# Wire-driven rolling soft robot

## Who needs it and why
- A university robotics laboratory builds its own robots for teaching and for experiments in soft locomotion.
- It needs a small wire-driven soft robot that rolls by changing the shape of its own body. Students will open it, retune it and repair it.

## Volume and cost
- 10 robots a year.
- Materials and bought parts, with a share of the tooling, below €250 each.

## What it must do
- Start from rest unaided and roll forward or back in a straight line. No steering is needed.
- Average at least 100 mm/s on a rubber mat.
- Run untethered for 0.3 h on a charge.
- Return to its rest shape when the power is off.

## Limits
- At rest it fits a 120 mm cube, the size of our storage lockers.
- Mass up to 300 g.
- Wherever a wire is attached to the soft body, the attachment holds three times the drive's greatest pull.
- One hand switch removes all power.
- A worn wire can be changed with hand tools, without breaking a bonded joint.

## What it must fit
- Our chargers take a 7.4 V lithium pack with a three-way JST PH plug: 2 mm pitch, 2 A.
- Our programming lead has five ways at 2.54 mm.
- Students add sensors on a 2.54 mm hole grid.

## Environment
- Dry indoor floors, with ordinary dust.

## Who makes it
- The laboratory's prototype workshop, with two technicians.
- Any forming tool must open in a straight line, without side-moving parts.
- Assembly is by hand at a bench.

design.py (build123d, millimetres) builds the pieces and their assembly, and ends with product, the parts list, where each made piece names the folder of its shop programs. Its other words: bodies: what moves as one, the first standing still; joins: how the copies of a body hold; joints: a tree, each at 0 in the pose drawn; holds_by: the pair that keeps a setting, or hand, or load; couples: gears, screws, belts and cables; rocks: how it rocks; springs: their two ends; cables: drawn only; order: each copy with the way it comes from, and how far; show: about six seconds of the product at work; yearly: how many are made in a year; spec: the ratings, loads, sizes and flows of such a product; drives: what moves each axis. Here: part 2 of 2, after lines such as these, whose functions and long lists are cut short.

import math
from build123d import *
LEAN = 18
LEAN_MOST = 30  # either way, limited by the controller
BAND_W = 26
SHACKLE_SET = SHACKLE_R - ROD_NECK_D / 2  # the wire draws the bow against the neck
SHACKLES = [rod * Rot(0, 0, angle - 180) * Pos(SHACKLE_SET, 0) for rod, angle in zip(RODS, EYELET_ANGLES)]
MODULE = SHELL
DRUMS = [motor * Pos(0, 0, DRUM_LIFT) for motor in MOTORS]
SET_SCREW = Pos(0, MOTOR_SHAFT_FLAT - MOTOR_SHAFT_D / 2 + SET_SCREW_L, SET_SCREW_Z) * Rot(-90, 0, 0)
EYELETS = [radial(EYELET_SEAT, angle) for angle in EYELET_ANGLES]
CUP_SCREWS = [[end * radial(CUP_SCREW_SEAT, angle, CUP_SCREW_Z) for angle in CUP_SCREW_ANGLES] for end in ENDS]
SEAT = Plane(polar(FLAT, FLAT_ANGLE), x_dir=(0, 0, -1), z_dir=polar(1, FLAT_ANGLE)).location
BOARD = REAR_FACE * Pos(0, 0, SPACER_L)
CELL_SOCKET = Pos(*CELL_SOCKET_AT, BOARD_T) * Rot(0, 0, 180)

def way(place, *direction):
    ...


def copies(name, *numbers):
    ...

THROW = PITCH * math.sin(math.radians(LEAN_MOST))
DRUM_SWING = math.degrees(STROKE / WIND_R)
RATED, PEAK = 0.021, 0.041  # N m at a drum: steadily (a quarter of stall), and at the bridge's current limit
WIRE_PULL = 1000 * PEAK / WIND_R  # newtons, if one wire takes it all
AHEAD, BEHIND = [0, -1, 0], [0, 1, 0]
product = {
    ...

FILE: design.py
    # Each drum goes into its guard with its two wires knotted in and wound on; their ends go down the slits into the ports. The motors' plugs hang on their
    # leads, come through duct and window, and go in just before the board is screwed down. The shackles go onto the wires on the bench:
    # each tail is drawn to length against a gauge and clamped under its washer, and can be trimmed there later
    "order": [
        {"group": "board", "steps": [
            {"put": ["Control board-1"]},
            {"put": ["Header bar-1", "Header pins-1"], "from": BEHIND, "travel": 10},
            {"put": ["Switch body-1", "Switch lever-1"], "from": BEHIND, "travel": 10},
            {"put": ["Cell socket-1"], "from": BEHIND, "travel": 10},
            {"put": copies("Motor socket", 1, 2), "from": AHEAD, "travel": 10},
            {"put": copies("Motor plug", 1, 2), "from": AHEAD, "travel": 10}]},
        *[step for n, back, out in ((1, AHEAD, BEHIND), (2, BEHIND, AHEAD)) for step in (
            {"group": f"drum {n}", "steps": [
                {"put": [f"Drum-{n}"]},
                {"put": [f"Set screw-{n}"], "from": way(MODULE * DRUMS[n - 1] * SET_SCREW, 0, 0, 1), "travel": 10}]},
            {"group": f"winch {n}", "steps": [
                {"put": [f"Drum guard-{n}"]},
                {"put": [f"{name}-{n}" for name in ("Gearbox", "Motor", "Encoder", "Motor shaft")], "from": back, "travel": 15},
                {"put": copies("Motor screw", 2 * n - 1, 2 * n), "from": out, "travel": 15},
                {"put": [f"@drum {n}"], "from": out, "travel": 15}]})],
        {"group": "cell", "steps": [
            {"put": ["Cell-1"]},
            {"put": ["Cell cover-1"], "from": way(MODULE * SEAT, 0, 0, 1), "travel": 10}]},
        {"group": "module", "steps": [
            {"put": ["Carrier-1"]},
            *[{"put": [f"Cup insert-{n}"], "from": way(MODULE * place, 0, 0, 1), "travel": 10} for n, place in enumerate(sum(CUP_SCREWS, []), 1)],
            *[{"put": [f"Eyelet-{n}"], "from": way(MODULE * place, 0, 0, 1), "travel": 10} for n, place in enumerate(EYELETS, 1)],
            {"put": ["@winch 1"], "from": BEHIND, "travel": 60},
            {"put": ["@winch 2"], "from": AHEAD, "travel": 60},
            {"put": ["Front cup-1"], "from": AHEAD, "travel": 40},
            {"put": ["Rear cup-1"], "from": BEHIND, "travel": 40},
            *[{"put": [f"Cup screw-{n}"], "from": way(MODULE * place, 0, 0, 1), "travel": 10} for n, place in enumerate(sum(CUP_SCREWS, []), 1)],
            {"put": copies("Post insert", 1, 2, 3, 4), "from": BEHIND, "travel": 10},
            {"put": copies("Spacer", 1, 2, 3, 4), "from": BEHIND, "travel": 10},
            {"put": ["@board"], "from": BEHIND, "travel": 15},
            {"put": copies("Board screw", 1, 2, 3, 4), "from": BEHIND, "travel": 15},
            {"put": ["Hook pad-1", "Loop pad-1"], "from": way(MODULE * SEAT, 0, 0, 1), "travel": 15},
            {"put": ["@cell"], "from": way(MODULE * SEAT, 0, 0, 1), "travel": 15},
            {"put": ["Cell plug-1"], "from": way(MODULE * BOARD * CELL_SOCKET, 1, 0, 0), "travel": 10}]},
        *[{"group": f"shackle {n}", "steps": [
            {"put": [f"Shackle-{n}"]},
            {"put": [f"Thimble-{n}"], "from": way(place, 1, 0, 0), "travel": 8},
            {"put": [f"Shackle washer-{n}"], "from": way(place, 0, -1, 0), "travel": 5},
            {"put": [f"Shackle screw-{n}"], "from": way(place, 0, -1, 0), "travel": 12},
            {"put": [f"Shackle nut-{n}"], "from": way(place, 0, 1, 0), "travel": 5}]} for n, place in enumerate(SHACKLES, 1)],
        {"put": ["Shell-2"]},
        {"put": copies("Corner rod", 1, 2, 3, 4), "from": AHEAD, "travel": BAND_W + 5},
        *[{"put": [f"@shackle {n}"], "path": [way(place, -SHACKLE_SET, 0, 0), way(place, 0, 0, BAND_W + 5)]} for n, place in enumerate(SHACKLES, 1)],
        {"put": ["@module"], "from": AHEAD, "travel": 90},
        {"put": ["Shell-1"], "from": AHEAD, "travel": 50},
    ],
    "show": [
        {"move": {"drum A": DRUM_SWING * LEAN / LEAN_MOST}, "seconds": 0.8},
        {"move": {"drum A": -DRUM_SWING}, "seconds": 1.1},  # winds up, leaning back
        {"move": {"drum A": DRUM_SWING}, "seconds": 0.8},  # throws its weight forward
        {"move": {"rock": 90 - LEAN_MOST}, "seconds": 0.8},  # tips onto the next wall
        {"move": {"drum A": 0, "rock": 90}, "seconds": 0.7},
        {"move": {"drum A": DRUM_SWING, "rock": 90 - LEAN_MOST}, "seconds": 0.6},  # and rolls back
        {"move": {"drum A": 0, "rock": 0}, "seconds": 1.2},
    ],
    "spec": {
        "grams": 210,
        "size": [100, None, 100],
        "volts": 7.4, "run_hours": 0.3,
        # At full lean the walls spring back with 1.95 N, and the robot's weight gives 0.65 of that
        "work": [{"drive": "drum A", "by": "motor", "out": "shear", "travel": 2 * THROW, "newtons": 1.3, "rated": 1000 * RATED}],
        "loads": [{"on": f"Thimble-{n}", "newtons": 3 * WIRE_PULL, "way": way(place, 1, 0, 0)} for n, place in enumerate(SHACKLES, 1)],  # proof load
    },
}
